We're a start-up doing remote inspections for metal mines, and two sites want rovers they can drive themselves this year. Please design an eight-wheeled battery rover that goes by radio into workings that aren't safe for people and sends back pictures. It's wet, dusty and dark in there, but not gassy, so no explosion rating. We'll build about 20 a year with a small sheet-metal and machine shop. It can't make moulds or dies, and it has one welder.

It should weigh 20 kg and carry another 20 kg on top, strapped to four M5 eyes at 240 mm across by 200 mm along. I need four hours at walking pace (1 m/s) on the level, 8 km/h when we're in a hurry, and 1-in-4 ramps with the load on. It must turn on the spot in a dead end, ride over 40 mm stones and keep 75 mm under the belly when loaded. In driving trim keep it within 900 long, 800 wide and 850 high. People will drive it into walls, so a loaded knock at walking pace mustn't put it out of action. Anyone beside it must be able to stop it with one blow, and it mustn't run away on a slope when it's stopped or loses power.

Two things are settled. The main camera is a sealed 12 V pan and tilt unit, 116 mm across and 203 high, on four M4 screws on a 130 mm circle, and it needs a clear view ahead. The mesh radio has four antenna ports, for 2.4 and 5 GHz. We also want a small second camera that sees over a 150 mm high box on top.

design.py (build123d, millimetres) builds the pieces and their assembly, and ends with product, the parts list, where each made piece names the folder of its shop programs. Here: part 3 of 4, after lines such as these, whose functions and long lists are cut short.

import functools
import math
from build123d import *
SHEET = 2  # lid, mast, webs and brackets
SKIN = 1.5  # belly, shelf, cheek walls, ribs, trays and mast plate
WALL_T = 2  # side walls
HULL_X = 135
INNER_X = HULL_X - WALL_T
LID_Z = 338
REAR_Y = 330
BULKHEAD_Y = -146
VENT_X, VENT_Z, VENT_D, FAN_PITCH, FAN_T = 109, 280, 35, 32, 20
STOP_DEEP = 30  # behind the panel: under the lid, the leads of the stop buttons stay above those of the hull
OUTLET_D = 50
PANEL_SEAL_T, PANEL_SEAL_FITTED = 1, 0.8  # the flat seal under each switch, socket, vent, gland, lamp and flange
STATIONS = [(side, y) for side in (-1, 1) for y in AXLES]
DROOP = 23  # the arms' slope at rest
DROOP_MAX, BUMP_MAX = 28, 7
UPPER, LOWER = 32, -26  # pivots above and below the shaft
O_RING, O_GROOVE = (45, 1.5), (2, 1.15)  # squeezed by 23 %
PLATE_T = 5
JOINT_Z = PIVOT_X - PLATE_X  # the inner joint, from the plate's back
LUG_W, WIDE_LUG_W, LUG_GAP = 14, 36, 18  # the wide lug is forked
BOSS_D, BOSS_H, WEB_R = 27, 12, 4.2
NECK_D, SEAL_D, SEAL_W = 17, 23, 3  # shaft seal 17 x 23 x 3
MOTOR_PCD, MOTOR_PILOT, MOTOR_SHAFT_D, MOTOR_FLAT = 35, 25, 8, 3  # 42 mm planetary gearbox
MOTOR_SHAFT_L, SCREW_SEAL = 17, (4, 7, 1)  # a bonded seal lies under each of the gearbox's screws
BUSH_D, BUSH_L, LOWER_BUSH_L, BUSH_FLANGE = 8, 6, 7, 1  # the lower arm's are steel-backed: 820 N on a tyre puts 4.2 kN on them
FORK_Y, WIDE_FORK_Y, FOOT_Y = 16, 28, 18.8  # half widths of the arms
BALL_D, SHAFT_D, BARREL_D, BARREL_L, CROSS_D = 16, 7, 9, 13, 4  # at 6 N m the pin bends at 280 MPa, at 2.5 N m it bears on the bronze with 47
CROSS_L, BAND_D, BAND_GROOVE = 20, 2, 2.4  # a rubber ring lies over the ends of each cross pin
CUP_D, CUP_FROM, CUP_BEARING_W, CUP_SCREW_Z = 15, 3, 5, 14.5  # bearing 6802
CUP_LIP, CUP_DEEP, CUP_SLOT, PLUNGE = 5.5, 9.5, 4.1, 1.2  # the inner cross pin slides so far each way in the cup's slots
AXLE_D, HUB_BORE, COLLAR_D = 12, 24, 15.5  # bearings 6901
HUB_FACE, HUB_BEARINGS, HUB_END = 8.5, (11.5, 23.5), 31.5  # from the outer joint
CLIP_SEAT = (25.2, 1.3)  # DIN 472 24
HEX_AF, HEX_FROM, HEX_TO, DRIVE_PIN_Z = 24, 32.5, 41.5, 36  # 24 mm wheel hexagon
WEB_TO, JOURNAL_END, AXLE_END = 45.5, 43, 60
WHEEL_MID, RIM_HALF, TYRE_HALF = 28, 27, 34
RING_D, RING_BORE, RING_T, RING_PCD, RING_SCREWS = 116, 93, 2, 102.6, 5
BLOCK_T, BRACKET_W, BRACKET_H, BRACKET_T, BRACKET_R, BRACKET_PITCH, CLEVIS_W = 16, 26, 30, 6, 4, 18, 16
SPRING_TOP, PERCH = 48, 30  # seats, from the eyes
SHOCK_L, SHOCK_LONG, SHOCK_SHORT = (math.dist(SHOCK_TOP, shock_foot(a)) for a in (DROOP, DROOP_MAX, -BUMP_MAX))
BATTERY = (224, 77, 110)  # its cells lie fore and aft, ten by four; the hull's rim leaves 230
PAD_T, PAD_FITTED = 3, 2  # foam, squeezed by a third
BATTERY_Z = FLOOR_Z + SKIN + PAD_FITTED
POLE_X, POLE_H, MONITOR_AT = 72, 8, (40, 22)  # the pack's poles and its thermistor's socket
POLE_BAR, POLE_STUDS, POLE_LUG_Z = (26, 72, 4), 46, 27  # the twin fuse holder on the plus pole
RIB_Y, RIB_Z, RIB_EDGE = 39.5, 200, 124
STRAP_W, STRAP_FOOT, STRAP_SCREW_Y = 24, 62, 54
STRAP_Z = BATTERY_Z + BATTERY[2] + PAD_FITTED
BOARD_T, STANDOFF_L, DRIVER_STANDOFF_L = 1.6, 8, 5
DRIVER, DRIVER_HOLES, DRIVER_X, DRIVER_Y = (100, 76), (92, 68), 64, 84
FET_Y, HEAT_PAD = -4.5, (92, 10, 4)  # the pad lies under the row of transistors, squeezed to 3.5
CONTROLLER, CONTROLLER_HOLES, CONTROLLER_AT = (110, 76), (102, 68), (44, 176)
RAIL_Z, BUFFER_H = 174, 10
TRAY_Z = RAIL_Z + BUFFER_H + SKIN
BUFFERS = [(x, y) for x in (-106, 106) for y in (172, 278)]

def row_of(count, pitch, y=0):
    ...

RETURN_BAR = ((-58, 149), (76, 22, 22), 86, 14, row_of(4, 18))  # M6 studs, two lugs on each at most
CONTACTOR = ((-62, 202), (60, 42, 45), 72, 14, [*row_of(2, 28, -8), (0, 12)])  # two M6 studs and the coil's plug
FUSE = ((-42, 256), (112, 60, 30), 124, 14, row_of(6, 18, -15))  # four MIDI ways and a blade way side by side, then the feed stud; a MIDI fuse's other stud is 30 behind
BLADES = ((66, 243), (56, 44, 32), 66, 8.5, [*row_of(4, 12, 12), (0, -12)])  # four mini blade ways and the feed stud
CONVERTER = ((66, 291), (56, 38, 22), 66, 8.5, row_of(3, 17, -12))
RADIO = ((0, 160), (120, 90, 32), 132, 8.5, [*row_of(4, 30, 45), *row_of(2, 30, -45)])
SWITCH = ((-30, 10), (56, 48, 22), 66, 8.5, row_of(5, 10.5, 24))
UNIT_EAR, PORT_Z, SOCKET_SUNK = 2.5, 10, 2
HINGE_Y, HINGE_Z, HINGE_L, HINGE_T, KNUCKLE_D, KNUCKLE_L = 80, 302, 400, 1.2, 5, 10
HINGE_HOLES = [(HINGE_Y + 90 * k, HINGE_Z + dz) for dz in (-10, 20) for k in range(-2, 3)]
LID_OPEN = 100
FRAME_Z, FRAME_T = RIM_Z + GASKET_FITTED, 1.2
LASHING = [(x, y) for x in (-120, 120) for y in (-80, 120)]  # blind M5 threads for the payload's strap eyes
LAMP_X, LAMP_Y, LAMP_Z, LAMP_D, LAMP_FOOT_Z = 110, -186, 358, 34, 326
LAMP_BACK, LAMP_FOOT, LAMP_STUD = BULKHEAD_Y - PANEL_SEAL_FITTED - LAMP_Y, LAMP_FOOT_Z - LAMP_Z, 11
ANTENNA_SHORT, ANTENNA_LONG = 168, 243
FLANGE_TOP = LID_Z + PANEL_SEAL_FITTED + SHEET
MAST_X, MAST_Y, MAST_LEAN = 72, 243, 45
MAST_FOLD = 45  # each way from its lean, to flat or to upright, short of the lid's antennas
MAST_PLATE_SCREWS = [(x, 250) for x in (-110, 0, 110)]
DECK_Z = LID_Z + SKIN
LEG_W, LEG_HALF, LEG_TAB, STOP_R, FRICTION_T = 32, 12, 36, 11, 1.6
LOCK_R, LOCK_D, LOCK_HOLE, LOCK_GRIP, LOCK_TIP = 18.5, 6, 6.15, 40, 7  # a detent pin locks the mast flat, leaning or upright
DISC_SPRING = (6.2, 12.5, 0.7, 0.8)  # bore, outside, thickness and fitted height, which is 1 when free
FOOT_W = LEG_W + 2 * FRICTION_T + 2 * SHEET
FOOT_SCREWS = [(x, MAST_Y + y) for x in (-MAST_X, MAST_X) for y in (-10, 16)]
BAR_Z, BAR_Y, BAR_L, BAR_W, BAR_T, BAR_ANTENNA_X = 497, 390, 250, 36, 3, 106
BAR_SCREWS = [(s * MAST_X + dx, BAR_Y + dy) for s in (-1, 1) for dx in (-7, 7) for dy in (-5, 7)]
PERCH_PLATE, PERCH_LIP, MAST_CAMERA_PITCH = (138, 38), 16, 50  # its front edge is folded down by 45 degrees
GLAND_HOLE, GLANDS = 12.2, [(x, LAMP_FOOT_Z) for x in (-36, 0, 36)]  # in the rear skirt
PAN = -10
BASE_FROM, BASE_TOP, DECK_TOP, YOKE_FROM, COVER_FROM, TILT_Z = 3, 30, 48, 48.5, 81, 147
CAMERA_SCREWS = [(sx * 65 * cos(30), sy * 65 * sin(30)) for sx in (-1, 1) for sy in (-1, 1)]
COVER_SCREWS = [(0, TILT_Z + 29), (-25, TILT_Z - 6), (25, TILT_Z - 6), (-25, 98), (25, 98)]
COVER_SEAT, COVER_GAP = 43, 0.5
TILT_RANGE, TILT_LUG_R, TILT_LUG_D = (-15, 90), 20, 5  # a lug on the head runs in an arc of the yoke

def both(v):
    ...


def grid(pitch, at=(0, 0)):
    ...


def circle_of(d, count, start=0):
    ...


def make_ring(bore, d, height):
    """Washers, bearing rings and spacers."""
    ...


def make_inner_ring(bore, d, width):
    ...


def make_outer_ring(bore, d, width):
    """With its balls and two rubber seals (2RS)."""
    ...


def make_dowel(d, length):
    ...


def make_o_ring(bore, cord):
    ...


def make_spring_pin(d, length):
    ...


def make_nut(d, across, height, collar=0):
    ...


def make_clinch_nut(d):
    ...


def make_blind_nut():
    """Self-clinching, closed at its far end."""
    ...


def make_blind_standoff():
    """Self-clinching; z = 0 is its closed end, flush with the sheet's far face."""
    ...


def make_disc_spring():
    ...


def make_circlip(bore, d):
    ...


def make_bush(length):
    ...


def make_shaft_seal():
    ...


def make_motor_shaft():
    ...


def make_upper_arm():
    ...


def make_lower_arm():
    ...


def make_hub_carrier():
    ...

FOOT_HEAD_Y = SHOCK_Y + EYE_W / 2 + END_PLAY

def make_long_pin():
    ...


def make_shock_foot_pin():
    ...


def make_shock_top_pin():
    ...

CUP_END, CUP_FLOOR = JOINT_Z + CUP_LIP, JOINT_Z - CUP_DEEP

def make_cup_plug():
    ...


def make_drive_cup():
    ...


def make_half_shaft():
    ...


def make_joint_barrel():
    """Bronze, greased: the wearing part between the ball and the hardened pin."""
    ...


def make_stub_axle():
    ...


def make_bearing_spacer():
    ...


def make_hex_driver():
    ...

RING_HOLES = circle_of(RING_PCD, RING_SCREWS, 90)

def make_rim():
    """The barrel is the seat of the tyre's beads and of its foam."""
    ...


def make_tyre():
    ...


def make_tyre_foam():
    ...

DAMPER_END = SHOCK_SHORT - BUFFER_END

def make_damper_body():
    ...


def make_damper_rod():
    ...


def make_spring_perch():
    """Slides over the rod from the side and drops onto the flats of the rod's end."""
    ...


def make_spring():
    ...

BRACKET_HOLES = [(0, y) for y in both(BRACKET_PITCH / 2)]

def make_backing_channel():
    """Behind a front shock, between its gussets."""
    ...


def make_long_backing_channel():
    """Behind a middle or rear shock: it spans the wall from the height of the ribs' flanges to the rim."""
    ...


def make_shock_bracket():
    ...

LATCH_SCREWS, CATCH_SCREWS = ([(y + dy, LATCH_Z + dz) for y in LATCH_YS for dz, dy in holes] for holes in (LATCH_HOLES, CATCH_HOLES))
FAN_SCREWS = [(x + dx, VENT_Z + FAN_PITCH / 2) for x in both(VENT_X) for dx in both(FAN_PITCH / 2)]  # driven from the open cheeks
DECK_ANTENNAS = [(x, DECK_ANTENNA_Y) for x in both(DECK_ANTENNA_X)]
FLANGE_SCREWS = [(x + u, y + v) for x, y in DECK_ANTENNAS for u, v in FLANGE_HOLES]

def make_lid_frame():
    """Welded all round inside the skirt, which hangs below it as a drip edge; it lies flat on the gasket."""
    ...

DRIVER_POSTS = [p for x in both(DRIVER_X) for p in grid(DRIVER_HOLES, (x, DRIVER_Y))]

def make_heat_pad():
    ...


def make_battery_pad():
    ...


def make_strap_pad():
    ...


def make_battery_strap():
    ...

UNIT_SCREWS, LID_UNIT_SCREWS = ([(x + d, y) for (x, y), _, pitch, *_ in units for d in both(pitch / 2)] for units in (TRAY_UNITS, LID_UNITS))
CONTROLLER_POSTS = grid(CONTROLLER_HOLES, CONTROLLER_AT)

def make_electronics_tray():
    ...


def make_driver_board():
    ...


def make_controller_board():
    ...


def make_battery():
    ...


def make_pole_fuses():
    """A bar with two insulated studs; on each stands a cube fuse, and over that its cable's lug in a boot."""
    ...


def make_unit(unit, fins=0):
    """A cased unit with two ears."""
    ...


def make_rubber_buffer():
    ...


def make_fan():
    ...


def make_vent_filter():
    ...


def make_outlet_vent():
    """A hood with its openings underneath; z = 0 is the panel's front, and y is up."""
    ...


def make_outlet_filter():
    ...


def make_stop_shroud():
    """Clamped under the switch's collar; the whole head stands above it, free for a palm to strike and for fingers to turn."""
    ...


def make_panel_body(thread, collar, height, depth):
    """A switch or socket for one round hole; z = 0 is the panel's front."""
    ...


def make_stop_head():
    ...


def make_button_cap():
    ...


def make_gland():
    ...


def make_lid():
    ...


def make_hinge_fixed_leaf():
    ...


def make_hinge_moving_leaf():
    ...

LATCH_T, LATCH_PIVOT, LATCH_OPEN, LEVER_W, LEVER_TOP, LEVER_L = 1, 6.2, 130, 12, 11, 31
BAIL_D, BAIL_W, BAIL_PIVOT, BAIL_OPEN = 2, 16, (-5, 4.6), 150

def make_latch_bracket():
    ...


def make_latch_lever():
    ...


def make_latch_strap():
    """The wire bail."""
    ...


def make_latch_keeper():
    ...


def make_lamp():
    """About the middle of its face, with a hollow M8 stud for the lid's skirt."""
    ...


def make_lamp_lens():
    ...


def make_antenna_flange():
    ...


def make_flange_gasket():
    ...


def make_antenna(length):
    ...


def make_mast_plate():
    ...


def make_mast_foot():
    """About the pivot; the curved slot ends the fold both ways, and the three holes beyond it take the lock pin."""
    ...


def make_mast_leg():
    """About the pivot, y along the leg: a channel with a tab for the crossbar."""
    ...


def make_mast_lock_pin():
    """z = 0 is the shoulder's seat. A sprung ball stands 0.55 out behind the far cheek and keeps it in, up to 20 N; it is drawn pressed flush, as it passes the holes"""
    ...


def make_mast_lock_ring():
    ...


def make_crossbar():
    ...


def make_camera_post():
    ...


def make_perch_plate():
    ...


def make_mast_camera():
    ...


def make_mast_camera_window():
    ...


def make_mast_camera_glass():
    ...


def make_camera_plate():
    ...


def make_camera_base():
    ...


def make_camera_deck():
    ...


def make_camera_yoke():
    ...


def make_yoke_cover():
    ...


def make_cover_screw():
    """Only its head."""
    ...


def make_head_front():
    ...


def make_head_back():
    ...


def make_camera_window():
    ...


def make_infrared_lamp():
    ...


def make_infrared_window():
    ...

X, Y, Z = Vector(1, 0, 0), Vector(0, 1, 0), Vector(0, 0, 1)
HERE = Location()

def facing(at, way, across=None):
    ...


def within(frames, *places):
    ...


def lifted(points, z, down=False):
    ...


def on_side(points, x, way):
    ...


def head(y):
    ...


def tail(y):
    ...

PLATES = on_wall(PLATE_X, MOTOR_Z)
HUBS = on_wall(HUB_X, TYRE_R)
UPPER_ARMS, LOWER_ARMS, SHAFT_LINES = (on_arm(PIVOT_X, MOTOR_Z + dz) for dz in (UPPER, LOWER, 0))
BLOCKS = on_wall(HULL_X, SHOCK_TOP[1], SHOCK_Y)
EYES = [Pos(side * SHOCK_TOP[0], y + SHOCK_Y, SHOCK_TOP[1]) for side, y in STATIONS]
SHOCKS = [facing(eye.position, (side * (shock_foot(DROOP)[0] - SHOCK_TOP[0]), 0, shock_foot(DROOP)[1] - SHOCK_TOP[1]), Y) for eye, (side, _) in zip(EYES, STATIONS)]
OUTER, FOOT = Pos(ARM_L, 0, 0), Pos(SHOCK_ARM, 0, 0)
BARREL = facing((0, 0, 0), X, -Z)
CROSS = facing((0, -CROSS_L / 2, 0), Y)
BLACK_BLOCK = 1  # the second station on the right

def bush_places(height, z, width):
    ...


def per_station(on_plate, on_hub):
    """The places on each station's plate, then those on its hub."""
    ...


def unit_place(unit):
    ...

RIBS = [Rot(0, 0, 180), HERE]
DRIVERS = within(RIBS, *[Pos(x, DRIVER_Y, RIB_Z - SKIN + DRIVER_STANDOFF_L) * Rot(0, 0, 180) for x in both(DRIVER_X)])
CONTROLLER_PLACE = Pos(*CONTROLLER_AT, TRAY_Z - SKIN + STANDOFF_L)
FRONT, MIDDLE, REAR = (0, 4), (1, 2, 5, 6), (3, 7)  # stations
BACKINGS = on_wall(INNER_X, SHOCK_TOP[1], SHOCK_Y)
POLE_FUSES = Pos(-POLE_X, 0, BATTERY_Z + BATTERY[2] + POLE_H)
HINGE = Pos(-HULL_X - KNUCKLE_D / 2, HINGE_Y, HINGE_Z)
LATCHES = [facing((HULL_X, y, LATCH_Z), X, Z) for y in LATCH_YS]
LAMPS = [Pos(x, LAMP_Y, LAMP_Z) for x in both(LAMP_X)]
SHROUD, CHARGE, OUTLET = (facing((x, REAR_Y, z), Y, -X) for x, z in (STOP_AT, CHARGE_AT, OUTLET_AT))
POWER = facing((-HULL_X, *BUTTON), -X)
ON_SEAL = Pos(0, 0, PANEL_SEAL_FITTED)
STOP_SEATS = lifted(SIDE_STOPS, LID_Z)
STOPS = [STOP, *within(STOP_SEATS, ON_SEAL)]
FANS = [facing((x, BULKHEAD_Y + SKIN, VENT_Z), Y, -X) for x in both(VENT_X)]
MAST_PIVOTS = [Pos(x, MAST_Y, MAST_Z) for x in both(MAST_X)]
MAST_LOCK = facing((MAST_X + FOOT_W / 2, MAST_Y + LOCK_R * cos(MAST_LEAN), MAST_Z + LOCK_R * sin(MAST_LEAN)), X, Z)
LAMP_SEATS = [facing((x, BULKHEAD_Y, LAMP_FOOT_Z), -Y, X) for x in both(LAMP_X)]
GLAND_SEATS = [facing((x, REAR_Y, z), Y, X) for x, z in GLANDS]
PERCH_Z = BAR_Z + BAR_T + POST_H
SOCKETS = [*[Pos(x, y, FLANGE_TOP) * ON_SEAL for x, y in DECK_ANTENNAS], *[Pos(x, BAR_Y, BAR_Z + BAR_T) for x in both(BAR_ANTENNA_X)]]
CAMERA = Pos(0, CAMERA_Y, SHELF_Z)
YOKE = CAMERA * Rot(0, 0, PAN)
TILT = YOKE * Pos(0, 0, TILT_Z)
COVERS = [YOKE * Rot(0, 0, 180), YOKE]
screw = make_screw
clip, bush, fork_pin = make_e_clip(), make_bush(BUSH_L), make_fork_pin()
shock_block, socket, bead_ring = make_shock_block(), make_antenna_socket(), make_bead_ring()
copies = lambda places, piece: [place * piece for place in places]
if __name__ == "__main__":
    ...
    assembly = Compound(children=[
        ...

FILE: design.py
        *copies(PLATES, make_motor_shaft()),  # Motor shaft
        *copies(within(PLATES, *lifted(circle_of(MOTOR_PCD, 4, 45), PLATE_T)), make_ring(*SCREW_SEAL)),  # Motor screw seal
        *copies(within(PLATES, *lifted(circle_of(MOTOR_PCD, 4, 45), PLATE_T + SCREW_SEAL[2])), screw("cap", 4, 12)),  # Motor screw
        *copies(within(PLATES, Pos(0, 0, CUP_FROM)), make_outer_ring(CUP_D, HUB_BORE, CUP_BEARING_W)),  # Cup bearing outer
        *copies(within(PLATES, Pos(0, 0, CUP_FROM)), make_inner_ring(CUP_D, HUB_BORE, CUP_BEARING_W)),  # Cup bearing inner
        *copies(within(PLATES, Pos(0, 0, BOSS_H - SEAL_W)), make_shaft_seal()),  # Shaft seal
        *copies(within(PLATES, *bush_places(UPPER, JOINT_Z, LUG_W)), bush),  # Plate bush
        *copies(per_station(bush_places(LOWER, JOINT_Z, WIDE_LUG_W), bush_places(LOWER, 0, LUG_W)), make_bush(LOWER_BUSH_L)),  # Lower bush
        *copies(PLATES, make_drive_cup()),  # Drive cup
        *copies(within(PLATES, Pos(0, 0, CUP_FLOOR)), make_cup_plug()),  # Cup plug
        *copies(within(PLATES, facing((MOTOR_FLAT + 6, 0, CUP_SCREW_Z), X)), screw("set", 4, 6)),  # Cup screw
        *copies(per_station([Pos(0, 0, JOINT_Z) * BARREL], [BARREL]), make_joint_barrel()),  # Joint barrel
        *copies(per_station([Pos(0, 0, JOINT_Z) * CROSS], [CROSS]), make_dowel(CROSS_D, CROSS_L)),  # Cross pin
        *copies(per_station([Pos(0, 0, JOINT_Z)], [HERE]), make_o_ring(CROSS_L, BAND_D)),  # Pin band
        *copies(within(SHAFT_LINES, facing((0, 0, 0), X, Y)), make_half_shaft()),  # Half shaft
        *copies(HUBS, make_stub_axle()),  # Stub axle
        *copies(HUBS, make_hub_carrier()),  # Hub carrier
        *copies(within(HUBS, *bush_places(UPPER, 0, LUG_W)), bush),  # Carrier bush
        *copies(within(HUBS, *[Pos(0, 0, z) for z in HUB_BEARINGS]), make_outer_ring(AXLE_D, HUB_BORE, 6)),  # Hub bearing outer
        *copies(within(HUBS, *[Pos(0, 0, z) for z in HUB_BEARINGS]), make_inner_ring(AXLE_D, HUB_BORE, 6)),  # Hub bearing inner
        *copies(within(HUBS, Pos(0, 0, HUB_BEARINGS[0] + 6)), make_bearing_spacer()),  # Bearing spacer
        *copies(within(HUBS, Pos(0, 0, HUB_BEARINGS[0] - 1.25)), make_circlip(20.6, CLIP_SEAT[0])),  # Hub circlip
        *copies(UPPER_ARMS, make_upper_arm()),  # Upper arm
        *copies(LOWER_ARMS, make_lower_arm()),  # Lower arm
        *copies([p * head(FORK_Y) for up, low in zip(UPPER_ARMS, LOWER_ARMS) for p in (up, up * OUTER, low * OUTER)], fork_pin),  # Fork pin
        *copies([p * tail(FORK_Y) for up, low in zip(UPPER_ARMS, LOWER_ARMS) for p in (up, up * OUTER, low * OUTER)], clip),  # Fork clip
        *copies(within(LOWER_ARMS, head(WIDE_FORK_Y)), make_long_pin()),  # Long pin
        *copies(within(LOWER_ARMS, FOOT * head(FOOT_HEAD_Y)), make_shock_foot_pin()),  # Shock foot pin
        *copies(within(LOWER_ARMS, tail(WIDE_FORK_Y), FOOT * tail(FOOT_Y)), clip),  # Lower clip
        *copies(BLOCKS[:BLACK_BLOCK] + BLOCKS[BLACK_BLOCK + 1:], shock_block),  # Shock block
        BLOCKS[BLACK_BLOCK] * shock_block,  # Black shock block-1
        *copies(within(BLOCKS, Pos(0, 0, BLOCK_T)), make_shock_bracket()),  # Shock bracket
        *copies([BACKINGS[k] for k in FRONT], make_backing_channel()),  # Backing channel
        *copies([BACKINGS[k] for k in MIDDLE + REAR], make_long_backing_channel()),  # Long backing channel
        *copies([place * p for k, place in enumerate(BACKINGS) for p in lifted(BRACKET_HOLES, -(SHEET if k in FRONT else SKIN), down=True)], make_clinch_nut(4)),  # Backing nut
        *copies(within(BLOCKS, *lifted(BRACKET_HOLES, BLOCK_T + BRACKET_T)), screw("cap", 4, 30)),  # Bracket screw
        *copies(within(EYES, head(CLEVIS_W / 2)), make_shock_top_pin()),  # Shock top pin
        *copies(within(EYES, tail(CLEVIS_W / 2)), clip),  # Top clip
        *copies(SHOCKS, make_damper_body()),  # Damper body
        *copies(SHOCKS, make_damper_rod()),  # Damper rod
        *copies(within(SHOCKS, Pos(0, 0, SPRING_TOP)), make_spring()),  # Spring
        *copies(within(SHOCKS, Pos(0, 0, SHOCK_L - PERCH)), make_spring_perch()),  # Spring perch
        *copies(within(HUBS, facing((0, -HEX_AF / 2, DRIVE_PIN_Z), Y)), make_dowel(4, HEX_AF)),  # Drive pin
        *copies(HUBS, make_hex_driver()),  # Hex driver
        *copies(HUBS, make_rim()),  # Rim
        *copies(within(HUBS, Pos(0, 0, WHEEL_MID) * Rot(0, 0, 90)), make_tyre()),  # Tyre
        *copies(within(HUBS, Pos(0, 0, WHEEL_MID)), make_tyre_foam()),  # Tyre foam
        *copies(within(HUBS, Pos(0, 0, WHEEL_MID + RIM_HALF)), bead_ring),  # Outer bead ring
        *copies(within(HUBS, Pos(0, 0, WHEEL_MID - RIM_HALF - RING_T)), bead_ring),  # Inner bead ring
        *copies(within(HUBS, *lifted(RING_HOLES, WHEEL_MID + RIM_HALF + RING_T), *lifted(RING_HOLES, WHEEL_MID - RIM_HALF - RING_T, down=True)), screw("tapping", 2.9, 13)),  # Bead screw
        *copies(within(HUBS, Pos(0, 0, WEB_TO)), make_ring(10.5, 20, 2)),  # Wheel washer
        *copies(within(HUBS, Pos(0, 0, WEB_TO + 2)), make_nut(10, 16, 8.4, 3)),  # Wheel nut
        *copies(within(RIBS, *lifted(DRIVER_POSTS, RIB_Z - SKIN)), make_ring(3, 4.2, DRIVER_STANDOFF_L)),  # Driver standoff
        *copies(within(DRIVERS, Pos(0, FET_Y, SKIN - DRIVER_STANDOFF_L)), make_heat_pad()),  # Heat pad
        *copies(DRIVERS, make_driver_board()),  # Driver board
        *copies(within(DRIVERS, *lifted(grid(DRIVER_HOLES), BOARD_T)), screw("cap", 3, 6)),  # Driver screw
        Pos(0, 0, BATTERY_Z - PAD_FITTED) * make_battery_pad(),  # Battery pad-1
        Pos(0, 0, BATTERY_Z) * make_battery(),  # Battery-1
        POLE_FUSES * make_pole_fuses(),  # Pole fuses-1
        POLE_FUSES * Pos(0, 0, POLE_BAR[2]) * screw("cap", 6, 12),  # Pole screw-1
        Pos(0, 0, STRAP_Z) * make_strap_pad(),  # Strap pad-1
        HERE * make_battery_strap(),  # Battery strap-1
        *copies(lifted([(0, y) for y in both(STRAP_SCREW_Y)], RIB_Z - SKIN, down=True), make_clinch_nut(4)),  # Rib nut
        *copies(lifted([(0, y) for y in both(STRAP_SCREW_Y)], RIB_Z + SHEET), screw("button", 4, 8)),  # Strap screw
        *copies(lifted(BUFFERS, RAIL_Z - WALL_T, down=True), make_clinch_nut(4)),  # Rail nut
        *copies(lifted(BUFFERS, RAIL_Z), make_rubber_buffer()),  # Tray buffer
        Pos(0, 0, TRAY_Z) * make_electronics_tray(),  # Electronics tray-1
        *copies(lifted(BUFFERS, TRAY_Z), screw("button", 4, 6)),  # Tray screw
        unit_place(RETURN_BAR) * make_unit(RETURN_BAR),  # Return bar-1
        unit_place(CONTACTOR) * make_unit(CONTACTOR),  # Contactor-1
        unit_place(FUSE) * make_unit(FUSE),  # Fuse box-1
        unit_place(BLADES) * make_unit(BLADES),  # Blade fuse box-1
        unit_place(CONVERTER) * make_unit(CONVERTER, 5),  # Converter-1
        unit_place(RADIO) * make_unit(RADIO, 11),  # Radio-1
        unit_place(SWITCH) * make_unit(SWITCH),  # Ethernet switch-1
        *copies(lifted(UNIT_SCREWS, TRAY_Z + UNIT_EAR) + lifted(LID_UNIT_SCREWS, LID_Z - STANDOFF_L - UNIT_EAR, down=True), screw("cap", 3, 6)),  # Unit screw
        *copies(lifted(LID_UNIT_SCREWS, LID_Z, down=True), make_blind_standoff()),  # Lid standoff
        *copies(lifted(UNIT_SCREWS, TRAY_Z - SKIN, down=True), make_clinch_nut(3)),  # Unit nut
        *copies(lifted(CONTROLLER_POSTS, TRAY_Z - SKIN), make_ring(3, 4.2, STANDOFF_L)),  # Controller standoff
        CONTROLLER_PLACE * make_controller_board(),  # Controller board-1
        *copies(within([CONTROLLER_PLACE], *lifted(grid(CONTROLLER_HOLES), BOARD_T)), screw("cap", 3, 6)),  # Controller screw
        *copies(FANS, make_fan()),  # Fan
        *copies([facing((x, BULKHEAD_Y, z), -Y) for x, z in FAN_SCREWS], screw("tapping", 3.9, 9.5)),  # Fan screw
        *copies([facing((x, BULKHEAD_Y, VENT_Z), -Y, X) for x in both(VENT_X)], make_vent_filter()),  # Vent filter
        OUTLET * make_ring(OUTLET_D, OUTLET_D + 9, PANEL_SEAL_T),  # Outlet vent seal-1
        OUTLET * ON_SEAL * make_outlet_vent(),  # Outlet vent-1
        OUTLET * ON_SEAL * make_outlet_filter(),  # Outlet vent filter-1
        OUTLET * Pos(0, 0, -SKIN - 6) * make_nut(OUTLET_D, 60, 6),  # Outlet vent nut-1
        *copies([SHROUD, *STOP_SEATS], make_ring(22, 30, PANEL_SEAL_T)),  # Stop button seal
        SHROUD * ON_SEAL * make_stop_shroud(),  # Stop shroud-1
        *copies(STOPS, make_panel_body(22, 29.5, 11, STOP_DEEP)),  # Stop button
        *copies(STOPS, make_stop_head()),  # Stop button head
        *copies([SHROUD * Pos(0, 0, -SKIN - 6), *within(STOP_SEATS, Pos(0, 0, -SHEET - 6))], make_nut(22, 27, 6)),  # Stop button nut
        POWER * make_ring(19, 24, PANEL_SEAL_T),  # Power switch seal-1
        POWER * ON_SEAL * make_panel_body(19, 25, 9, 32),  # Power switch-1
        POWER * ON_SEAL * make_button_cap(),  # Power switch cap-1
        POWER * Pos(0, 0, -WALL_T - 3) * make_nut(19, 22, 3),  # Power switch nut-1
        CHARGE * make_ring(16, 20, PANEL_SEAL_T),  # Charge socket seal-1
        CHARGE * ON_SEAL * make_panel_body(16, 20, 6, 20),  # Charge socket-1
        CHARGE * Pos(0, 0, -SKIN - 3) * make_nut(16, 19, 3),  # Charge socket nut-1
        HERE * make_lid(),  # Lid-1
        Pos(0, 0, FRAME_Z) * make_lid_frame(),  # Lid frame-1
        HINGE * make_hinge_fixed_leaf(),  # Hinge fixed leaf-1
        HINGE * make_hinge_moving_leaf(),  # Hinge moving leaf-1
        *copies(on_side(HINGE_HOLES, -HULL_X - HINGE_T, -1), screw("button", 3, 5)),  # Hinge screw
        *copies(on_side(HINGE_HOLES, -INNER_X, 1), make_clinch_nut(3)),  # Hinge nut
        *copies(LATCHES, make_latch_bracket()),  # Latch bracket
        *copies(LATCHES, make_latch_lever()),  # Latch lever
        *copies(LATCHES, make_latch_strap()),  # Latch strap
        *copies(LATCHES, make_latch_keeper()),  # Latch keeper
        *copies(on_side(LATCH_SCREWS, HULL_X + LATCH_T, 1), screw("button", 3, 5)),  # Latch screw
        *copies(on_side(CATCH_SCREWS, HULL_X + LATCH_T, 1), screw("button", 3, 5)),  # Keeper screw
        *copies(on_side(LATCH_SCREWS + CATCH_SCREWS, INNER_X, -1), make_clinch_nut(3)),  # Latch nut

        *copies(LAMP_SEATS, make_ring(8, 12, PANEL_SEAL_T)),  # Lamp seal
        *copies(LAMPS, make_lamp()),  # Lamp
        *copies(LAMPS, make_lamp_lens()),  # Lamp lens
        *copies([facing((x, BULKHEAD_Y + SHEET, LAMP_FOOT_Z), Y, X) for x in both(LAMP_X)], make_nut(8, 13, 6.8)),  # Lamp nut
        *copies(lifted(LASHING, LID_Z - SHEET, down=True), make_blind_nut()),  # Lashing nut
        *copies(lifted(DECK_ANTENNAS, LID_Z), make_flange_gasket()),  # Flange gasket
        *copies(lifted(DECK_ANTENNAS, FLANGE_TOP - SHEET), make_antenna_flange()),  # Antenna flange
        *copies(lifted(FLANGE_SCREWS, LID_Z - SHEET, down=True), make_clinch_nut(3)),  # Flange nut
        *copies(lifted(FLANGE_SCREWS, FLANGE_TOP), screw("button", 3, 8)),  # Flange screw
        *copies(lifted(DECK_ANTENNAS, FLANGE_TOP), make_ring(16, 22, PANEL_SEAL_T)),  # Socket seal
        *copies(SOCKETS, socket),  # Antenna socket
        *copies(within(lifted(DECK_ANTENNAS, LID_Z - SHEET, down=True), Rot(0, 0, 30)) + lifted([(x, BAR_Y) for x in both(BAR_ANTENNA_X)], BAR_Z, down=True), make_nut(16, 19, 3.5)),  # Socket nut
        *copies(within(SOCKETS[::2], Pos(0, 0, 2.5)), make_antenna(ANTENNA_SHORT)),  # Short antenna
        *copies(within(SOCKETS[1::2], Pos(0, 0, 2.5)), make_antenna(ANTENNA_LONG)),  # Long antenna
        *copies(GLAND_SEATS, make_ring(12, 15, PANEL_SEAL_T)),  # Gland seal
        *copies(within(GLAND_SEATS, ON_SEAL), make_gland()),  # Gland
        *copies([facing((x, REAR_Y - SHEET, z), -Y, X) for x, z in GLANDS], make_nut(12, 15, 3)),  # Gland nut
        *copies(lifted(MAST_PLATE_SCREWS + FOOT_SCREWS, LID_Z - SHEET, down=True), make_clinch_nut(4)),  # Lid nut
        Pos(0, 0, LID_Z) * make_mast_plate(),  # Mast plate-1
        *copies(lifted(MAST_PLATE_SCREWS, DECK_Z), screw("button", 4, 8)),  # Mast plate screw
        *copies(MAST_PIVOTS, make_mast_foot()),  # Mast foot
        *copies(lifted(FOOT_SCREWS, DECK_Z + SHEET), screw("button", 4, 10)),  # Foot screw
        *copies(within(MAST_PIVOTS, Rot(MAST_LEAN, 0, 0)), make_mast_leg()),  # Mast leg
        *copies(within(MAST_PIVOTS, facing((SHEET - LEG_W / 2, 0, 0), X)), make_ring(6.3, 10, LEG_W - 2 * SHEET)),  # Leg spacer
        *copies(within(MAST_PIVOTS, *[facing((side * LEG_W / 2, 0, 0), X * side) for side in (-1, 1)]), make_ring(6.4, 12, FRICTION_T)),  # Friction washer
        *copies(within(MAST_PIVOTS, facing((-FOOT_W / 2, 0, 0), -X)), screw("cap", 6, 50)),  # Mast bolt
        *copies(within(MAST_PIVOTS, facing((FOOT_W / 2, 0, 0), X)), make_disc_spring()),  # Mast disc spring
        *copies(within(MAST_PIVOTS, facing((FOOT_W / 2 + DISC_SPRING[3], 0, 0), X)), make_nut(6, 10, 5.2, 1.8)),  # Mast nut
        MAST_LOCK * make_mast_lock_pin(),  # Mast lock pin-1
        MAST_LOCK * make_mast_lock_ring(),  # Mast lock ring-1
        *copies(within(MAST_PIVOTS, Rot(MAST_LEAN, 0, 0) * facing((-20, STOP_R, 0), X)), make_spring_pin(4, 40)),  # Mast stop pin
        Pos(0, BAR_Y, BAR_Z) * make_crossbar(),  # Crossbar-1
        *copies(lifted(BAR_SCREWS, BAR_Z + BAR_T), screw("button", 3, 10)),  # Crossbar screw
        *copies(lifted(BAR_SCREWS, BAR_Z - SHEET, down=True), make_nut(3, 5.5, 2.4, 1.6)),  # Crossbar nut
        Pos(0, BAR_Y, BAR_Z + BAR_T) * make_camera_post(),  # Camera post-1
        *copies(lifted([(0, BAR_Y)], BAR_Z, down=True) + lifted([(0, BAR_Y)], PERCH_Z + SHEET), screw("button", 5, 12)),  # Post screw
        Pos(0, BAR_Y, PERCH_Z) * make_perch_plate(),  # Perch plate-1
        Pos(0, BAR_Y, PERCH_Z + SHEET) * make_mast_camera(),  # Mast camera-1
        Pos(0, BAR_Y, PERCH_Z + SHEET) * make_mast_camera_glass(),  # Mast camera glass-1
        Pos(0, BAR_Y, PERCH_Z + SHEET) * make_mast_camera_window(),  # Mast camera window-1
        *copies(lifted([(x, BAR_Y) for x in both(MAST_CAMERA_PITCH / 2)], PERCH_Z, down=True), screw("button", 4, 8)),  # Mast camera screw
        *copies(within([CAMERA], *lifted(CAMERA_SCREWS, -SKIN, down=True)), make_clinch_nut(4)),  # Shelf nut
        CAMERA * Pos(0, 0, O_GROOVE[1] / 2) * make_o_ring(*O_RING),  # Camera O-ring-1
        CAMERA * make_camera_plate(),  # Camera plate-1
        *copies(within([CAMERA], *lifted(CAMERA_SCREWS, BASE_FROM)), screw("button", 4, 8)),  # Shelf screw
        CAMERA * make_camera_base(),  # Camera base-1
        CAMERA * make_camera_deck(),  # Camera deck-1
        YOKE * make_camera_yoke(),  # Camera yoke-1
        *copies(COVERS, make_yoke_cover()),  # Yoke cover
        *copies(within(COVERS, *on_side(COVER_SCREWS, COVER_SEAT, 1)), make_cover_screw()),  # Cover screw
        TILT * make_head_front(),  # Head front-1
        TILT * make_head_back(),  # Head back-1
        TILT * make_camera_window(),  # Camera window-1
        TILT * make_infrared_lamp(),  # Infrared lamp-1
        TILT * make_infrared_window(),  # Infrared window-1
    ])

    # ---- Pieces
    BLUE, ANODISED, BLACK, CREAM = "#0f7fb5 paint", "#1238b8 anodised", "black anodised", "#d9d8b8 paint"
    SHEET_AL, PLATE_AL, STEEL = "aluminium 5052-H32", "aluminium 6061-T6", "alloy steel 42CrMo4"

    def made(material, finish, *names):
        return {name: {"folder": name.lower().replace(" ", "_"), "material": material, "finish": finish} for name in names}

    def standard(size, *names, finish="stainless steel"):
        return {name: {"bought": size, "finish": finish} for name in names}

    def unit(sold_as, **parts):
        return {name.replace("_", " "): {"bought": sold_as, "material": p[0], "finish": p[1], "grams": p[2], **({"threads": p[3]} if p[3:] else {})} for name, p in parts.items()}

    def thread(male, d, pitch, start, end):
        return {"male": male, "d": d, "pitch": pitch, "from": list(start), "to": list(end)}

    def tapped(d, pitch, z0, z1, *at):
        return [thread(False, d, pitch, (x, y, z0), (x, y, z1)) for x, y in at or [(0, 0)]]

    def studded(d, pitch, z0, z1):
        return [thread(True, d, pitch, (0, 0, z0), (0, 0, z1))]

    pieces = {
        **made(SHEET_AL, BLUE, "Belly", "Right side", "Left side", "Shelf", "Cheek wall", "Shock gusset", "Backing channel", "Long backing channel", "Hull rim", "Rib", "Cross web", "Battery tray",
               "Tray rail", "Nut plate", "Front nut plate", "Rear nut plate", "Lid seat", "Lid", "Lid frame"),
        **made(SHEET_AL, "aluminium", "Battery strap", "Electronics tray", "Mast plate"),
        **made(SHEET_AL, BLACK, "Mast foot", "Mast leg", "Crossbar", "Perch plate", "Antenna flange"),
        "Outer bead ring": {"folder": "bead_ring", "material": SHEET_AL, "finish": "#0c6aa8 anodised"},
        "Inner bead ring": {"folder": "bead_ring", "material": SHEET_AL, "finish": "#14246e anodised"},
        **made(PLATE_AL, "aluminium", "Station plate", "Shock bracket", "Bearing spacer", "Hex driver"),
        **made(PLATE_AL, ANODISED, "Upper arm", "Lower arm", "Hub carrier"),
        **made(PLATE_AL, BLACK, "Camera post"),
        **made("stainless steel 303", "stainless steel", "Shock foot pin", "Shock top pin"),
        **made(STEEL, "zinc steel", "Drive cup", "Stub axle", "Fork pin", "Long pin"),
        **made(STEEL, "black zinc", "Half shaft"),
        **made("phosphor bronze", "bronze", "Joint barrel"),
        **made("spring steel", "zinc steel", "Spring"),
        **made("PA12", "#1f5fe0 plastic", "Cheek louvre", "Shock block"),
        "Black shock block": {"folder": "shock_block", "material": "PA12", "finish": "black plastic"},
        **made("PA12", "black plastic", "Rim", "Spring perch"),
        **made("rubber EPDM", "black rubber", "Corner guard", "Flange gasket"),
        **made("foam", "black foam", "Lid gasket", "Battery pad", "Strap pad"),
        **made("FR4", "green", "Driver board", "Controller board"),
        **standard("ISO7380 M5x12", "Plate screw", "Post screw"),
        **standard("ISO7380 M5x16", "Long plate screw"),
        **standard("ISO7380 M4x6", "Tray screw"),
        **standard("ISO7380 M4x8", "Strap screw", "Mast plate screw", "Shelf screw", "Mast camera screw"),
        **standard("ISO7380 M4x10", "Foot screw"),
        **standard("ISO7380 M3x5", "Hinge screw", "Latch screw", "Keeper screw"),
        **standard("ISO7380 M3x8", "Flange screw"),
        **standard("ISO7380 M3x10", "Crossbar screw"),
        **standard("ISO4762 M6x50", "Mast bolt", finish="black zinc"),
        **standard("ISO4762 M6x12", "Pole screw"),
        **standard("ISO4762 M4x12", "Motor screw"),
        **standard("ISO4762 M4x30", "Bracket screw"),
        **standard("ISO4762 M3x6", "Driver screw", "Unit screw", "Controller screw"),
        **standard("ISO4026 M4x6", "Cup screw"),
        **standard("TAPPING 2.9x9.5", "Louvre screw"),
        **standard("TAPPING 2.9x13", "Bead screw"),
        **standard("TAPPING 3.9x9.5", "Fan screw"),
        **standard("ISO7040 M10", "Wheel nut", finish="black anodised aluminium"),  # 7075, as is usual with these wheels; it only clamps, and the hexagon drives
        **standard("ISO7040 M6", "Mast nut"),
        **standard("ISO10511 M3", "Crossbar nut"),
        **standard("ISO4032 M8", "Lamp nut"),
        **standard("ISO7089 M10", "Wheel washer", finish="black anodised aluminium"),
        **standard("NYLON M6", "Friction washer", finish="black plastic"),
        **standard("CLINCH M5", "Wall nut"),
        **standard("CLINCH M4", "Backing nut", "Rib nut", "Lid nut", "Shelf nut", "Rail nut"),
        **standard("CLINCH M3", "Unit nut", "Hinge nut", "Latch nut", "Flange nut"),
        **standard("STANDOFF M3x5", "Driver standoff"),
        **standard("STANDOFF M3x8", "Controller standoff"),
        **standard("DIN6799 5", "Fork clip", "Lower clip", "Top clip"),
        **{name: {"bought": "ORING 45x1.5", "material": "rubber NBR", "finish": "black rubber"} for name in ("Plate O-ring", "Camera O-ring")},
        **standard("BEARING 6802", "Cup bearing outer", "Cup bearing inner"),
        **standard("BEARING 6901", "Hub bearing outer", "Hub bearing inner"),
        **unit("blind self-clinching nut M5, stainless", Lashing_nut=("stainless steel 303", "stainless steel", 2.9, tapped(5, 0.8, 0.1 - SHEET, 8))),
        **unit("watertight clinch standoff M3 x 8 with a closed end, zinc-plated steel", Lid_standoff=("zinc steel", "zinc steel", 0.7, tapped(3, 0.5, STANDOFF_L, STANDOFF_L / 2))),
        **unit("detent pin 6 x 40 with ring, stainless, 17 kN double shear", Mast_lock_pin=("stainless steel 304", "stainless steel", 12.6), Mast_lock_ring=("stainless steel 304", "stainless steel", 1)),
        **unit("disc spring DIN 2093 A, 12.5 x 6.2 x 0.7, stainless, 600 N", Mast_disc_spring=("stainless spring steel 301", "stainless steel", 0.5)),
        **unit("self-centring bonded seal M4, 7 x 1, stainless with a nitrile lip", Motor_screw_seal=("stainless steel 304", "stainless steel", 0.15)),
        **unit("sealing disc DIN 470, 10 x 1, zinc plated", Cup_plug=("zinc steel", "zinc steel", 0.6)),
        **unit("umbrella valve 16 mm, silicone, for a 3 mm hole in a 1.5 mm wall, normally shut, opens at 1 mbar", Drain_valve=("silicone", "black rubber", 0.3)),
        **unit("hardened dowel pin 4 m6 x 20, stainless, ISO 8734", Cross_pin=("hardened stainless steel 420", "ground steel", 1.9)),
        **unit("hardened dowel pin 4 m6 x 24, stainless, ISO 8734", Drive_pin=("hardened stainless steel 420", "ground steel", 2.3)),
        **unit("slotted spring pin ISO 8752 4 x 40, stainless", Mast_stop_pin=("stainless spring steel 301", "stainless steel", 2.4)),
        **unit("rubber retaining band for socket pins, 19 x 2, stretched to 20", Pin_band=("rubber NBR", "black rubber", 0.27)),
        **unit("bore circlip DIN 472 24 x 1.2, stainless", Hub_circlip=("stainless spring steel 301", "stainless steel", 1.5)),
        **unit("flanged plain bush 6 x 8 x 6, flange 12, plastic", Plate_bush=("filled pa6 with solid lubricant", "dark grey plastic", 0.3)),
        **unit("flanged plain bush 6 x 8 x 6, flange 12, plastic", Carrier_bush=("filled pa6 with solid lubricant", "dark grey plastic", 0.3)),
        **unit("flanged composite bush 6 x 8 x 7, flange 12, 5 kN", Lower_bush=("mild steel strip with sintered bronze and PTFE lining", "tin-plated steel", 1.6)),
        **unit("rotary shaft seal 17 x 23 x 3, nbr", Shaft_seal=("rubber NBR", "black rubber", 1.4)),
        **unit("planetary gear motor 42 mm, 550 can, 49:1, 12 V, 330 rpm, 1 A idle, 2.5 N m at 11 A, shaft 8 with a flat, XT30 socket", Gearbox=("steel and zinc", "steel", 270, tapped(4, 0.7, 0, -8, *circle_of(MOTOR_PCD, 4, 45))),
               Wheel_motor=("zinc steel", "grey zinc steel", 220), Motor_shaft=("steel C45", "steel", 10)),
        **unit("oil damper for 1/5-scale buggies, 204 mm between eyes, 44 mm stroke, with bump stop", Damper_body=("aluminium", ANODISED, 58), Damper_rod=("steel", "blackened steel", 32)),
        **unit("knobbed tyre 170 x 68 for 1/5-scale bead-lock rims, with foam insert", Tyre=("rubber NR", "#4b4b40 rubber", 205), Tyre_foam=("foam", "grey foam", 16)),
        **unit("lithium-ion battery 11.1 V 65 Ah, 720 Wh, 3 x 13 high-rate 21700 cells, with 120 A protection board (240 A for 10 s), thermistor and M6 poles",
               Battery=("ABS V0", "black plastic", 3400, tapped(6, 1, BATTERY[2] + POLE_H, BATTERY[2] + POLE_H - 10, *row_of(2, 2 * POLE_X)))),
        **unit("rubber buffer 15 x 10, M4 stud and M4 nut", Tray_buffer=("rubber and steel", "black rubber", 6, studded(4, 0.7, 0, -6) + tapped(4, 0.7, BUFFER_H, BUFFER_H - 5))),
        **unit("mesh radio 2.4 and 5 GHz, four antenna ports, 12 V 10 W", Radio=("aluminium", "dark grey paint", 300)),
        **unit("Ethernet switch, four ports, one of which feeds 12 V to a camera, 1.5 W", Ethernet_switch=("ABS", "grey plastic", 45)),
        **unit("buck-boost converter 8 to 18 V in, 12 V 5 A out", Converter=("aluminium", "aluminium", 75)),
        **unit("twin battery-pole fuse holder with boots, with a 125 A and a 30 A cube fuse on studs 46 apart", Pole_fuses=("copper and PA6-GF30", "red plastic", 80)),
        **unit("power relay 200 A, 12 V coil with diode, two M6 studs", Contactor=("PA6-GF30", "black plastic", 140)),
        **unit("covered fuse box with one feed stud, four MIDI ways (studs 30 apart) with 50 A fuses and one blade way with a 2 A fuse", Fuse_box=("PA6-GF30", "black plastic", 150)),
        **unit("covered four-way mini blade fuse box with one feed stud, fuses 10 A, 10 A and 1 A", Blade_fuse_box=("PA6-GF30", "black plastic", 45)),
        **unit("covered bus bar 150 A with four M6 studs", Return_bar=("copper and PA6-GF30", "black plastic", 55)),
        **unit("self-adhesive thermal gap pad 92 x 10 x 4, 3 W/m K, insulating", Heat_pad=("silicone", "grey rubber", 9)),
        **unit("ball-bearing axial fan, frame 40 square and 20 deep, 12 V 1.5 W, 15 m3/h", Fan=("PBT-GF30", "black plastic", 27)),
        **unit("self-adhesive fan filter 42 x 42 x 3, water-repellent fine fleece", Vent_filter=("felt", "black felt", 0.5)),
        **unit("hooded enclosure vent M50 x 1.5 with filter", Outlet_vent=("pa6", "black plastic", 24, studded(OUTLET_D, 1.5, -10, -0.5)), Outlet_vent_filter=("felt", "black felt", 0.5),
               Outlet_vent_nut=("pa6", "black plastic", 8, tapped(OUTLET_D, 1.5, 0, 6))),
        **unit("flat sealing washer 50 x 59 x 1", Outlet_vent_seal=("rubber NBR", "black rubber", 1)),
        **unit("flat sealing washer 22 x 30 x 1", Stop_button_seal=("rubber NBR", "black rubber", 0.4)),
        **unit("flat sealing washer 19 x 24 x 1", Power_switch_seal=("rubber NBR", "black rubber", 0.2)),
        **unit("flat sealing washer 16 x 20 x 1", Charge_socket_seal=("rubber NBR", "black rubber", 0.15)),
        **unit("flat sealing washer 16 x 22 x 1", Socket_seal=("rubber EPDM", "black rubber", 0.2)),
        **unit("flat sealing washer 12 x 15 x 1", Gland_seal=("rubber EPDM", "black rubber", 0.1)),
        **unit("flat sealing washer 8 x 12 x 1", Lamp_seal=("rubber EPDM", "black rubber", 0.1)),
        **unit("low yellow collar 64 x 8 for a 22 mm mushroom stop switch", Stop_shroud=("pa6", "yellow plastic", 9)),
        **unit("latching mushroom stop switch for a 22 mm hole, 30 mm deep, 40 mm head, twist release, 12 V 6 A, opens when struck", Stop_button=("pa6", "yellow plastic", 31, studded(22, 1.5, -13, -0.5)), Stop_button_head=("pa6", "red plastic", 14),
               Stop_button_nut=("pa6", "grey plastic", 4, tapped(22, 1.5, 0, 6))),
        **unit("latching push switch 19 mm, 12 V 10 A", Power_switch=("aluminium", "black paint", 16, studded(19, 1, -13, -0.5)), Power_switch_cap=("pa6", "#6a1418 plastic", 1),
               Power_switch_nut=("brass", "nickel", 3, tapped(19, 1, 0, 3))),
        **unit("circular panel socket 16 mm, 2 poles, 7 A", Charge_socket=("zinc", "nickel", 12, studded(16, 1, -13, -0.5)), Charge_socket_nut=("brass", "nickel", 3, tapped(16, 1, 0, 3))),
        **unit("aluminium continuous hinge, leaves 16 and 24 x 1.2, 400 long, with 100 degree stops", Hinge_fixed_leaf=("aluminium", BLUE, 50), Hinge_moving_leaf=("aluminium", "#3f6f80 paint", 36)),
        **unit("toggle latch 50 x 18, wire bail, side holes, stainless, 300 N", Latch_bracket=("stainless steel 304", "stainless steel", 3.6), Latch_lever=("stainless steel 304", "stainless steel", 4.9),
               Latch_strap=("stainless spring steel 301", "stainless steel", 1.8)),
        **unit("catch plate for toggle latch 50, 18 wide, stainless, 400 N", Latch_keeper=("stainless steel 304", "stainless steel", 2)),
        **unit("LED spot lamp 34 mm, 12 V 3 W, on a hollow M8 stud", Lamp=("aluminium", "black paint", 48, [thread(True, 8, 1.25, (0, LAMP_BACK, LAMP_FOOT), (0, LAMP_BACK + LAMP_STUD, LAMP_FOOT))]),
               Lamp_lens=("PC", "chrome", 3)),
        **unit("N bulkhead socket, 50 ohm, with nut", Antenna_socket=("brass", "nickel", 24, studded(16, 1, -11, -0.5) + studded(16, 1, 3, 12))),
        **unit("nut for N bulkhead socket", Socket_nut=("brass", "nickel", 3, tapped(16, 1, 0, 3.5))),
        **unit("rod antenna 5 GHz, N plug", Short_antenna=("ASA", "black plastic", 45, tapped(16, 1, 0, 10))),
        **unit("rod antenna 2.4 GHz, N plug", Long_antenna=("ASA", "black plastic", 60, tapped(16, 1, 0, 10))),
        **unit("sealed nylon cord grip M12 x 1.5 for 3 to 5 mm cable", Gland=("pa6", "black plastic", 4, studded(12, 1.5, -8, 0))),
        **unit("brass back nut M12 x 1.5, 15 across flats", Gland_nut=("brass", "nickel", 2, tapped(12, 1.5, 0, 3))),
        **unit("aluminium spacer 6.3 x 10 x 28", Leg_spacer=("aluminium", "aluminium", 3.6)),
        **unit("network camera with microphone, 12 V 3 W", Mast_camera=("ABS", "black plastic", 110, tapped(4, 0.7, 0, 8, *[(x, 0) for x in both(MAST_CAMERA_PITCH / 2)])), Mast_camera_glass=("glass", "#202830 glass", 1),
               Mast_camera_window=("PC", "#3c4660 plastic", 0.6)),
        **unit("sealed vehicle pan and tilt network camera 116 x 203, IP66, geared motors, 10 x zoom, infrared lamp, 12 V 12 W", Camera_plate=("aluminium", BLACK, 80), Camera_base=("aluminium", CREAM, 189),
               Camera_deck=("aluminium", CREAM, 130), Camera_yoke=("PC", CREAM, 190), Yoke_cover=("PC", CREAM, 30), Cover_screw=("stainless steel 304", "stainless steel", 0.3), Head_front=("PC", CREAM, 215),
               Head_back=("PC", CREAM, 118), Camera_window=("glass", "#30363a glass", 7), Infrared_lamp=("PC", "#8c8f80 plastic", 5), Infrared_window=("PC", "clear", 3)),
    }

    # ---- Copies by name
    ALL = range(len(STATIONS))
    SIDES = [(X * -1, ALL[:4]), (X, ALL[4:])]

    def nth(name, *numbers):
        return [f"{name}-{n}" for n in numbers]

    def first(name, count):
        return nth(name, *range(1, count + 1))

    def ones(*names):
        return [f"{name}-1" for name in names]

    def of(k, name, count=1):
        """The copies of a piece that belong to station k."""
        return nth(name, *range(k * count + 1, (k + 1) * count + 1))

    def one(k, name, count=1, which=0):
        return of(k, name, count)[which]

    def each(k, *names):
        return [one(k, name) for name in names]

    def nut_plate_of(k):
        return next(f"{name}-{ks.index(k) + 1}" for name, ks in (("Front nut plate", FRONT), ("Nut plate", MIDDLE), ("Rear nut plate", REAR)) if k in ks)

    def backing_of(k):
        return next(f"{name}-{ks.index(k) + 1}" for name, ks in (("Backing channel", FRONT), ("Long backing channel", MIDDLE + REAR)) if k in ks)

    def block_of(k):
        return "Black shock block-1" if k == BLACK_BLOCK else f"Shock block-{k + (k < BLACK_BLOCK)}"

    def spot(frame, *at):
        return tuple((frame * Pos(*at)).position) if at else tuple(frame.position)

    def hinge(name, on, moves, at, axis, **more):
        return {"name": name, "type": "hinge", "on": on, "moves": moves, "at": at, "axis": tuple(axis), **more}

    # ---- Bodies, joints and joins
    # Every screw and plain nut on a metal thread has thread-locker, which also seals the threads of the clinch nuts and of the cups' set screws; no join names it
    # Nut plates, backing channels and the lid's frame are welded all round, so that no water passes behind them
    bodies, joints, loops, stops, springs, drives, joins = {"hull": []}, [], [], [], [], [], []
    TAGS = [f"{'R' if side < 0 else 'L'}{k % 4 + 1}" for k, (side, _) in enumerate(STATIONS)]
    for k, (side, y) in enumerate(STATIONS):
        motor, plunge, inner, shaft, outer, wheel, carrier, upper, lower, damper, stem = (
            f"{name} {TAGS[k]}" for name in ("motor", "plunge", "inner barrel", "half shaft", "outer barrel", "wheel", "carrier", "upper arm", "lower arm", "damper", "damper rod"))
        bodies[motor] = [*each(k, "Motor shaft", "Drive cup", "Cup plug", "Cup screw", "Cup bearing inner"), one(k, "Pin band", 2)]
        bodies[plunge] = [one(k, "Cross pin", 2)]
        bodies[inner], bodies[outer] = ([name] for name in of(k, "Joint barrel", 2))
        bodies[shaft] = each(k, "Half shaft")
        bodies[wheel] = [*each(k, "Stub axle", "Bearing spacer", "Drive pin", "Hex driver", "Rim", "Tyre", "Tyre foam", "Outer bead ring", "Inner bead ring", "Wheel washer", "Wheel nut"),
                         one(k, "Cross pin", 2, 1), one(k, "Pin band", 2, 1), *of(k, "Hub bearing inner", 2), *of(k, "Bead screw", 2 * RING_SCREWS)]
        bodies[carrier] = [*each(k, "Hub carrier", "Hub circlip"), *of(k, "Hub bearing outer", 2), *of(k, "Carrier bush", 2), *of(k, "Lower bush", 4)[2:]]
        bodies[upper] = [one(k, "Upper arm"), *of(k, "Fork pin", 3)[:2], *of(k, "Fork clip", 3)[:2]]
        bodies[lower] = [*each(k, "Lower arm", "Long pin", "Shock foot pin"), one(k, "Fork pin", 3, 2), one(k, "Fork clip", 3, 2), *of(k, "Lower clip", 2)]
        bodies[damper], bodies[stem] = each(k, "Damper body", "Spring"), each(k, "Damper rod", "Spring perch")
        rise, knee, down = Y * -side, spot(PLATES[k], 0, 0, JOINT_Z), Plane(SHOCKS[k]).z_dir
        joints += [
            hinge(lower, "hull", lower, spot(LOWER_ARMS[k]), rise, range=[DROOP - DROOP_MAX, DROOP + BUMP_MAX], holds_by="load"),  # the ground's push against the spring
            hinge(carrier, lower, carrier, spot(LOWER_ARMS[k] * OUTER), rise),
            hinge(wheel, carrier, wheel, spot(HUBS[k], 0, 0, sum(HUB_BEARINGS) / 2 + 3), X),
            hinge(upper, "hull", upper, spot(UPPER_ARMS[k]), rise),
            hinge(damper, "hull", damper, spot(EYES[k]), rise),
            {"name": stem, "type": "slide", "on": damper, "moves": stem, "at": spot(SHOCKS[k], 0, 0, DAMPER_END), "axis": tuple(down), "range": [SHOCK_SHORT - SHOCK_L, SHOCK_LONG - SHOCK_L]},
            hinge(motor, "hull", motor, spot(PLATES[k], 0, 0, CUP_FROM), X),
            {"name": plunge, "type": "slide", "on": motor, "moves": plunge, "at": knee, "axis": tuple(X * side), "range": list(both(PLUNGE))},  # it takes up the lengths' scatter and the bushes' give
            hinge(inner, plunge, inner, knee, Z),
            hinge(shaft, inner, shaft, knee, rise),
            hinge(outer, shaft, outer, spot(HUBS[k]), rise),
        ]
        loops += [  # the joints that they close have no range of their own: they swing as far as the lower arm takes them
            {"between": [upper, carrier], "at": spot(UPPER_ARMS[k] * OUTER), "axis": tuple(Y)},
            {"between": [stem, lower], "at": spot(SHOCKS[k], 0, 0, SHOCK_L), "axis": tuple(Y)},
            *[{"between": [outer, wheel], "at": spot(HUBS[k], 0, end, 0), "axis": tuple(Z)} for end in both(CROSS_D / 2)],  # the cross pin bears at both sides of the barrel
        ]
        stops += [{"joint": lower, "at": end, "between": each(k, "Damper rod", "Damper body")} for end in (DROOP - DROOP_MAX, DROOP + BUMP_MAX)]
        stops += [{"joint": plunge, "at": end, "between": [one(k, "Cross pin", 2), one(k, "Drive cup")]} for end in both(PLUNGE)]
        springs.append({"copy": one(k, "Spring"), "from": [damper, spot(SHOCKS[k], 0, 0, SPRING_TOP)], "to": [stem, spot(SHOCKS[k], 0, 0, SHOCK_L - PERCH)]})
        drives.append({"joint": motor, "by": each(k, "Gearbox", "Motor shaft"), "rated": 2.5, "peak": 6, "speed": 1830, "brake": False})
        joins += [[name, one(k, "Station plate"), "press"] for name in (*each(k, "Cup bearing outer", "Shaft seal"), *of(k, "Plate bush", 2), *of(k, "Lower bush", 4)[:2])]
        joins += [[name, one(k, "Hub carrier"), "press"] for name in (*of(k, "Hub bearing outer", 2), *of(k, "Carrier bush", 2), *of(k, "Lower bush", 4)[2:])]
        wall, nut_plate = "Right side-1" if side < 0 else "Left side-1", nut_plate_of(k)
        joins += [[nut_plate, wall, "weld"], *[[name, base, "press"] for name, base in zip(of(k, "Wall nut", 3), (wall, nut_plate, nut_plate))]]
        joins += [] if k in MIDDLE else [[nut_plate, base, "weld"] for base in ("Belly-1", f"Cross web-{1 + (k in REAR)}")]
        joins += [[backing_of(k), wall, "weld"], *[[name, backing_of(k), "press"] for name in of(k, "Backing nut", 2)]]
        joins += [] if k in FRONT else [[backing_of(k), "Hull rim-1", "weld"]]
        joins += [[backing_of(k), f"Rib-{1 + (y > 0)}", "weld"]] if k in MIDDLE else []
        joins += [[band, bell, "snap"] for band, bell in zip(of(k, "Pin band", 2), each(k, "Drive cup", "Stub axle"))]
        joins += [[*each(k, "Cup bearing inner", "Drive cup"), "press"], [*each(k, "Cup plug", "Drive cup"), "press"], [one(k, "Cross pin", 2, 1), one(k, "Stub axle"), "press"],
                  [*each(k, "Drive pin", "Stub axle"), "press"], [*each(k, "Hub circlip", "Hub carrier"), "snap"], [*each(k, "Top clip", "Shock top pin"), "snap"]]
        joins += [[pin, one(k, fork), "press"] for pin, fork in zip(of(k, "Fork pin", 3) + each(k, "Long pin", "Shock top pin"), ("Upper arm", "Upper arm", "Lower arm", "Lower arm", "Shock bracket"))]
        joins += [[c, p, "snap"] for c, p in zip(of(k, "Fork clip", 3) + of(k, "Lower clip", 2), of(k, "Fork pin", 3) + each(k, "Long pin", "Shock foot pin"))]

    LID_NUTS = [*nth("Hinge nut", *range(6, 11)), *nth("Latch nut", *range(5, 9))]
    DECK_NUTS = [*first("Lid nut", 7), *first("Flange nut", 8), *first("Lashing nut", 4)]
    NETWORK, NETWORK_SCREWS = ones("Radio", "Ethernet switch"), nth("Unit screw", *range(11, 15))
    bodies["lid"] = [*ones("Lid", "Lid frame", "Hinge moving leaf", "Mast plate"), *LID_NUTS, *DECK_NUTS, *nth("Hinge screw", *range(6, 11)), *first("Latch keeper", 2), *first("Keeper screw", 4),
                     *[copy for name in ("Lamp", "Lamp lens", "Lamp seal", "Lamp nut", "Antenna flange", "Flange gasket", "Socket seal", "Antenna socket", "Socket nut") for copy in first(name, 2)],
                     *first("Flange screw", 8), *ones("Short antenna", "Long antenna"), *first("Gland", 3), *first("Gland seal", 3), *first("Gland nut", 3), *first("Lid standoff", 4), *NETWORK, *NETWORK_SCREWS,
                     *first("Mast plate screw", 3), *first("Mast foot", 2), *first("Foot screw", 4), *first("Friction washer", 4), *first("Mast bolt", 2), *first("Mast disc spring", 2), *first("Mast nut", 2)]
    bodies["lid"] += [copy for name in ("Stop button seal", "Stop button", "Stop button head", "Stop button nut") for copy in nth(name, 2, 3)]
    bodies["mast lock"] = ones("Mast lock pin", "Mast lock ring")
    bodies["mast"] = [*first("Mast leg", 2), *first("Leg spacer", 2), *first("Mast stop pin", 2), *ones("Crossbar", "Camera post", "Perch plate", "Mast camera", "Mast camera glass", "Mast camera window"), *first("Crossbar screw", 8),
                      *first("Crossbar nut", 8), *first("Post screw", 2), *first("Mast camera screw", 2), *nth("Antenna socket", 3, 4), *nth("Socket nut", 3, 4), "Short antenna-2", "Long antenna-2"]
    bodies["yoke"] = ["Camera yoke-1", *first("Yoke cover", 2), *first("Cover screw", 2 * len(COVER_SCREWS))]
    bodies["head"] = ones("Head front", "Head back", "Camera window", "Infrared lamp", "Infrared window")
    unlatched, unlocked, followers = {}, {"mast lock": LOCK_GRIP + LOCK_TIP - 3}, []
    for n, latch in enumerate(LATCHES, 1):
        lever, bail, across = f"latch {n}", f"bail {n}", Plane(latch).y_dir
        bodies[lever], bodies[bail] = [f"Latch lever-{n}"], [f"Latch strap-{n}"]
        unlatched |= {lever: LATCH_OPEN, bail: BAIL_OPEN}
        joints += [hinge(lever, "hull", lever, spot(latch, 0, 0, LATCH_PIVOT), across, range=[0, LATCH_OPEN], holds_by=[f"Latch strap-{n}", f"Latch keeper-{n}"]),
                   hinge(bail, lever, bail, spot(latch, BAIL_PIVOT[0], 0, BAIL_PIVOT[1]), -across, range=[0, BAIL_OPEN])]
        followers.append({"joint": bail, "between": [f"Latch strap-{n}", f"Latch keeper-{n}"], "toward": -1})  # while the lever swings, the bail leans on the keeper
    joints += [
        hinge("lid", "hull", "lid", spot(HINGE), Y * -1, range=[0, LID_OPEN], after=unlatched, holds_by="hand"),  # open, it leans on the hinge's stops
        {"name": "mast lock", "type": "slide", "on": "lid", "moves": "mast lock", "at": spot(MAST_LOCK), "axis": tuple(X), "range": [0, LOCK_GRIP + LOCK_TIP], "comes_out": True},
        # With the pin drawn, four washers under two disc springs hold it with 2 N m, against 1.1 N m of its weight when it lies flat
        hinge("mast", "lid", "mast", spot(MAST_PIVOTS[0]), X, range=[-MAST_FOLD, MAST_FOLD], after=unlocked, holds_by=["Friction washer-1", "Mast leg-1"]),
        hinge("pan", "hull", "yoke", spot(CAMERA, 0, 0, COVER_FROM - 15), Z),
        hinge("tilt", "yoke", "head", spot(TILT), -X.rotate(Axis.Z, PAN), range=list(TILT_RANGE)),
    ]
